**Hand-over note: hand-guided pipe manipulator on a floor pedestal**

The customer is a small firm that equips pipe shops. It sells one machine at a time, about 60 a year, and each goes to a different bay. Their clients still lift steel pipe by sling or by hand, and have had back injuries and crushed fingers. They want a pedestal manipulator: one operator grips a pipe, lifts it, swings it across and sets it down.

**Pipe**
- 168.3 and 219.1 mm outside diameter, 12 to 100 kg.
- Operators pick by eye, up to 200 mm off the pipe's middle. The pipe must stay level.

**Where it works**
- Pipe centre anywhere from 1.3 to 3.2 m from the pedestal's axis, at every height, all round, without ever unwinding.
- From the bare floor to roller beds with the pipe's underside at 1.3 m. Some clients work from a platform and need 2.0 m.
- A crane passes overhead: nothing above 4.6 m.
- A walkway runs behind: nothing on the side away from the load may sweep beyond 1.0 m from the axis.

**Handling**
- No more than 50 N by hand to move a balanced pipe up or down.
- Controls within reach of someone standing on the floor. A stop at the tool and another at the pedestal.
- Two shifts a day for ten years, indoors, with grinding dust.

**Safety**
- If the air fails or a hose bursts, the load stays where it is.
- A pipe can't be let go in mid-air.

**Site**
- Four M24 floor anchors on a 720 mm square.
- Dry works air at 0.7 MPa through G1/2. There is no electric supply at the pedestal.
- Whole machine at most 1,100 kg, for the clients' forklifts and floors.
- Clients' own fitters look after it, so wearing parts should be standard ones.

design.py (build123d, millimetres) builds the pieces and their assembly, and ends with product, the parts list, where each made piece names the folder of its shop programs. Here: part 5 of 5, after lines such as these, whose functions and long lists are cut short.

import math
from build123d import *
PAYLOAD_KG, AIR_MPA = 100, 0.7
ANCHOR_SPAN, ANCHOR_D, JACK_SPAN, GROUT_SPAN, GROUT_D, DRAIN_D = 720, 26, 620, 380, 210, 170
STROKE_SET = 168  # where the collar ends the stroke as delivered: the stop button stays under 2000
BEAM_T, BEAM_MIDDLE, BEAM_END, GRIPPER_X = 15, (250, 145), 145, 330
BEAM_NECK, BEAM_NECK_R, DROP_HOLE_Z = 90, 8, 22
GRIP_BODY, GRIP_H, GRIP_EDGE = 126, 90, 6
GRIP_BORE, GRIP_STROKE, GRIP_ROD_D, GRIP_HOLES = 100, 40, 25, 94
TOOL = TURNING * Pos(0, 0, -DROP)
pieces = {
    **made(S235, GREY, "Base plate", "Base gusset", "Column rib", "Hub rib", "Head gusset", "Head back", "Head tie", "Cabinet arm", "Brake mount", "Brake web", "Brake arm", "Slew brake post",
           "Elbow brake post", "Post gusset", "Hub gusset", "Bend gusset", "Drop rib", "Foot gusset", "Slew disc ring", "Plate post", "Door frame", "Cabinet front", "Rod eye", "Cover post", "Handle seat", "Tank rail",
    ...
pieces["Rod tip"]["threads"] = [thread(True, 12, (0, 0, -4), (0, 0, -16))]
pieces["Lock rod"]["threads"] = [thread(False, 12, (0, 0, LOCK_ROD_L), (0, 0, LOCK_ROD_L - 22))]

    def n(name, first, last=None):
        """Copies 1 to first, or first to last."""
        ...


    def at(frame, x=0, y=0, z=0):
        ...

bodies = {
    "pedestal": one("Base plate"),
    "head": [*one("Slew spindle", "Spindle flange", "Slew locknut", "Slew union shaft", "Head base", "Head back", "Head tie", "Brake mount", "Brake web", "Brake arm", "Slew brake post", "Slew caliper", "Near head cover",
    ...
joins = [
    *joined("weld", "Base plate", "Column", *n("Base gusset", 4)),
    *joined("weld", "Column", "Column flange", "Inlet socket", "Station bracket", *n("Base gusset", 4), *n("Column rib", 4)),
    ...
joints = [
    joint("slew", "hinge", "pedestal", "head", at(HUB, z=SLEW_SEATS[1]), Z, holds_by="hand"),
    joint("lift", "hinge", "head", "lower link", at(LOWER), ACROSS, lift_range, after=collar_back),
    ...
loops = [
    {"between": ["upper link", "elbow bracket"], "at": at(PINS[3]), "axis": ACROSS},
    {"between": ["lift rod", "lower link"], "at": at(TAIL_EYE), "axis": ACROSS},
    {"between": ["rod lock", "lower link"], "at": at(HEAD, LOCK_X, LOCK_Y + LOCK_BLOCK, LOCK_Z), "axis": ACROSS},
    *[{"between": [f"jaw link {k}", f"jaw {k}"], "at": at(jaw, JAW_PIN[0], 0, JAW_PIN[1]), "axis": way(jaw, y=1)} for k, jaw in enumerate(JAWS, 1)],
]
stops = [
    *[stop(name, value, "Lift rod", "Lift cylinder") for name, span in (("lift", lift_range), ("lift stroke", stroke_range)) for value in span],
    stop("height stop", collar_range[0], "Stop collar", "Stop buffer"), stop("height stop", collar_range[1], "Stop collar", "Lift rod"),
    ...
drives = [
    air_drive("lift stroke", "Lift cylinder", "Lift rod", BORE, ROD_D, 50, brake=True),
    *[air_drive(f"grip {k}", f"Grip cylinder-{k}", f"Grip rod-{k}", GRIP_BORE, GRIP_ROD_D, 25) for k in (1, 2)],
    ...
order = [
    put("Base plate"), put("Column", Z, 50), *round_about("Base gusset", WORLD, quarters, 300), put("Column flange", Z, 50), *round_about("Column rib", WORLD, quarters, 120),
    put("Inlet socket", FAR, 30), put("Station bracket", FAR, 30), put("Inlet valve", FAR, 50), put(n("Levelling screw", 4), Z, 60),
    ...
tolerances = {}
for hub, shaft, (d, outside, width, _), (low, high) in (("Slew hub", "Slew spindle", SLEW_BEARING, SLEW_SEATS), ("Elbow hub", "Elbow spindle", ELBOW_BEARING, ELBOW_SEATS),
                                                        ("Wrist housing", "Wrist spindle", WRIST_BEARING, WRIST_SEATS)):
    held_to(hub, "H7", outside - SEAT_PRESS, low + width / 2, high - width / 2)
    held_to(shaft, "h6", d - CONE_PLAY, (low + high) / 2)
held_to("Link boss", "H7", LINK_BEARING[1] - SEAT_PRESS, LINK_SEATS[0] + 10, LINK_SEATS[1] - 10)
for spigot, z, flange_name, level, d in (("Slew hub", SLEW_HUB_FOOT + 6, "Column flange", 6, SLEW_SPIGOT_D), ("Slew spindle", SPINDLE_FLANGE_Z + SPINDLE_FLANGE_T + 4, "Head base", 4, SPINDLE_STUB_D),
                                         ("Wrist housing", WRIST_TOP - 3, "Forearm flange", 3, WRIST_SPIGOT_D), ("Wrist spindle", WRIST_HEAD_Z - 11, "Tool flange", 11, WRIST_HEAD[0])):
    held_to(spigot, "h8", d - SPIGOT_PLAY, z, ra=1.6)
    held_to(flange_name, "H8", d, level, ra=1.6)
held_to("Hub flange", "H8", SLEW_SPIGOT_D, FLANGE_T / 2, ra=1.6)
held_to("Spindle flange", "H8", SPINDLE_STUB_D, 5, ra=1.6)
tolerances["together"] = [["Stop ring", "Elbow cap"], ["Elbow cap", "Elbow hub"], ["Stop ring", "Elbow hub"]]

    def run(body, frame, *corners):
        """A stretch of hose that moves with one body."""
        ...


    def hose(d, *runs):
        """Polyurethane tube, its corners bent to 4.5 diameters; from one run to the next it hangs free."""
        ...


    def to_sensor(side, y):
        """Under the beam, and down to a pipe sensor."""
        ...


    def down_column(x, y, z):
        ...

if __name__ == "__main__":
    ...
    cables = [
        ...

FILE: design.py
        # grippers: close and open to each cylinder; close through both pipe sensors, and back as held
        *[hose(4, run("tool", TOOL, *down_column(3 * side, y, DROP_HOLE_Z + dz), (3 * side, 82, DROP_HOLE_Z + dz), (70 * side, 55 + dz, 3), (140 * side, 25 + dz, 3),
                      *[((GRIPPER_X - GRIP_BODY / 2 - x) * side, 25 + dz, z) for x, z in rise]))
          for side in (1, -1) for y, dz, rise in ((3, -4, [(50, 3), (20, 12), (0, 12)]), (9, 4, [(20, 3), (20, GRIP_H - 14), (0, GRIP_H - 14)]))],
        *[hose(4, run("tool", TOOL, *down_column(9 * side, -5, -BEAM_T - 4), *to_sensor(side, -5))) for side in (-1, 1)],
        hose(4, run("tool", TOOL, *to_sensor(-1, 5)[::-1], *to_sensor(1, 5))),
    ]

    product = {
        "name": "Pedestal pipe lifting manipulator",
        "yearly": 60,
        "pieces": pieces, "bodies": bodies, "joins": joins, "joints": joints, "loops": loops, "stops": stops, "drives": drives, "cables": cables, "order": order,
        "tools": [{"on": "Tool beam-1", "at": at(TOOL, z=-BEAM_T), "payload_kg": PAYLOAD_KG}],
        "carries": [{"on": n("Jaw", 4), "newtons": 10 * PAYLOAD_KG}],
        "tolerances": tolerances,
        "stands": False, "mounted": ["Base plate-1"],  # four M24 anchors and the grout hold it, and are not drawn
        "show": [
            {"move": {"slew": 0, "grip 1": GRIP_STROKE, "grip 2": GRIP_STROKE}, "seconds": 0.8},
            {"move": {"lift stroke": STROKE_SET - 3, "slew": 10}, "seconds": 1.6},
            {"move": {"slew": 70, "elbow": -110, "wrist": 90}, "seconds": 2},
            {"move": {"lift stroke": 40, "slew": 70}, "seconds": 1.4},
            {"move": {"slew": 70, "grip 1": 0, "grip 2": 0}, "seconds": 0.6},
        ],
        "spec": {"grams": 800000, "mates": [["Inlet socket-1", "G1/2"], ["Base plate-1", f"holes {ANCHOR_SPAN}"]]},
    }
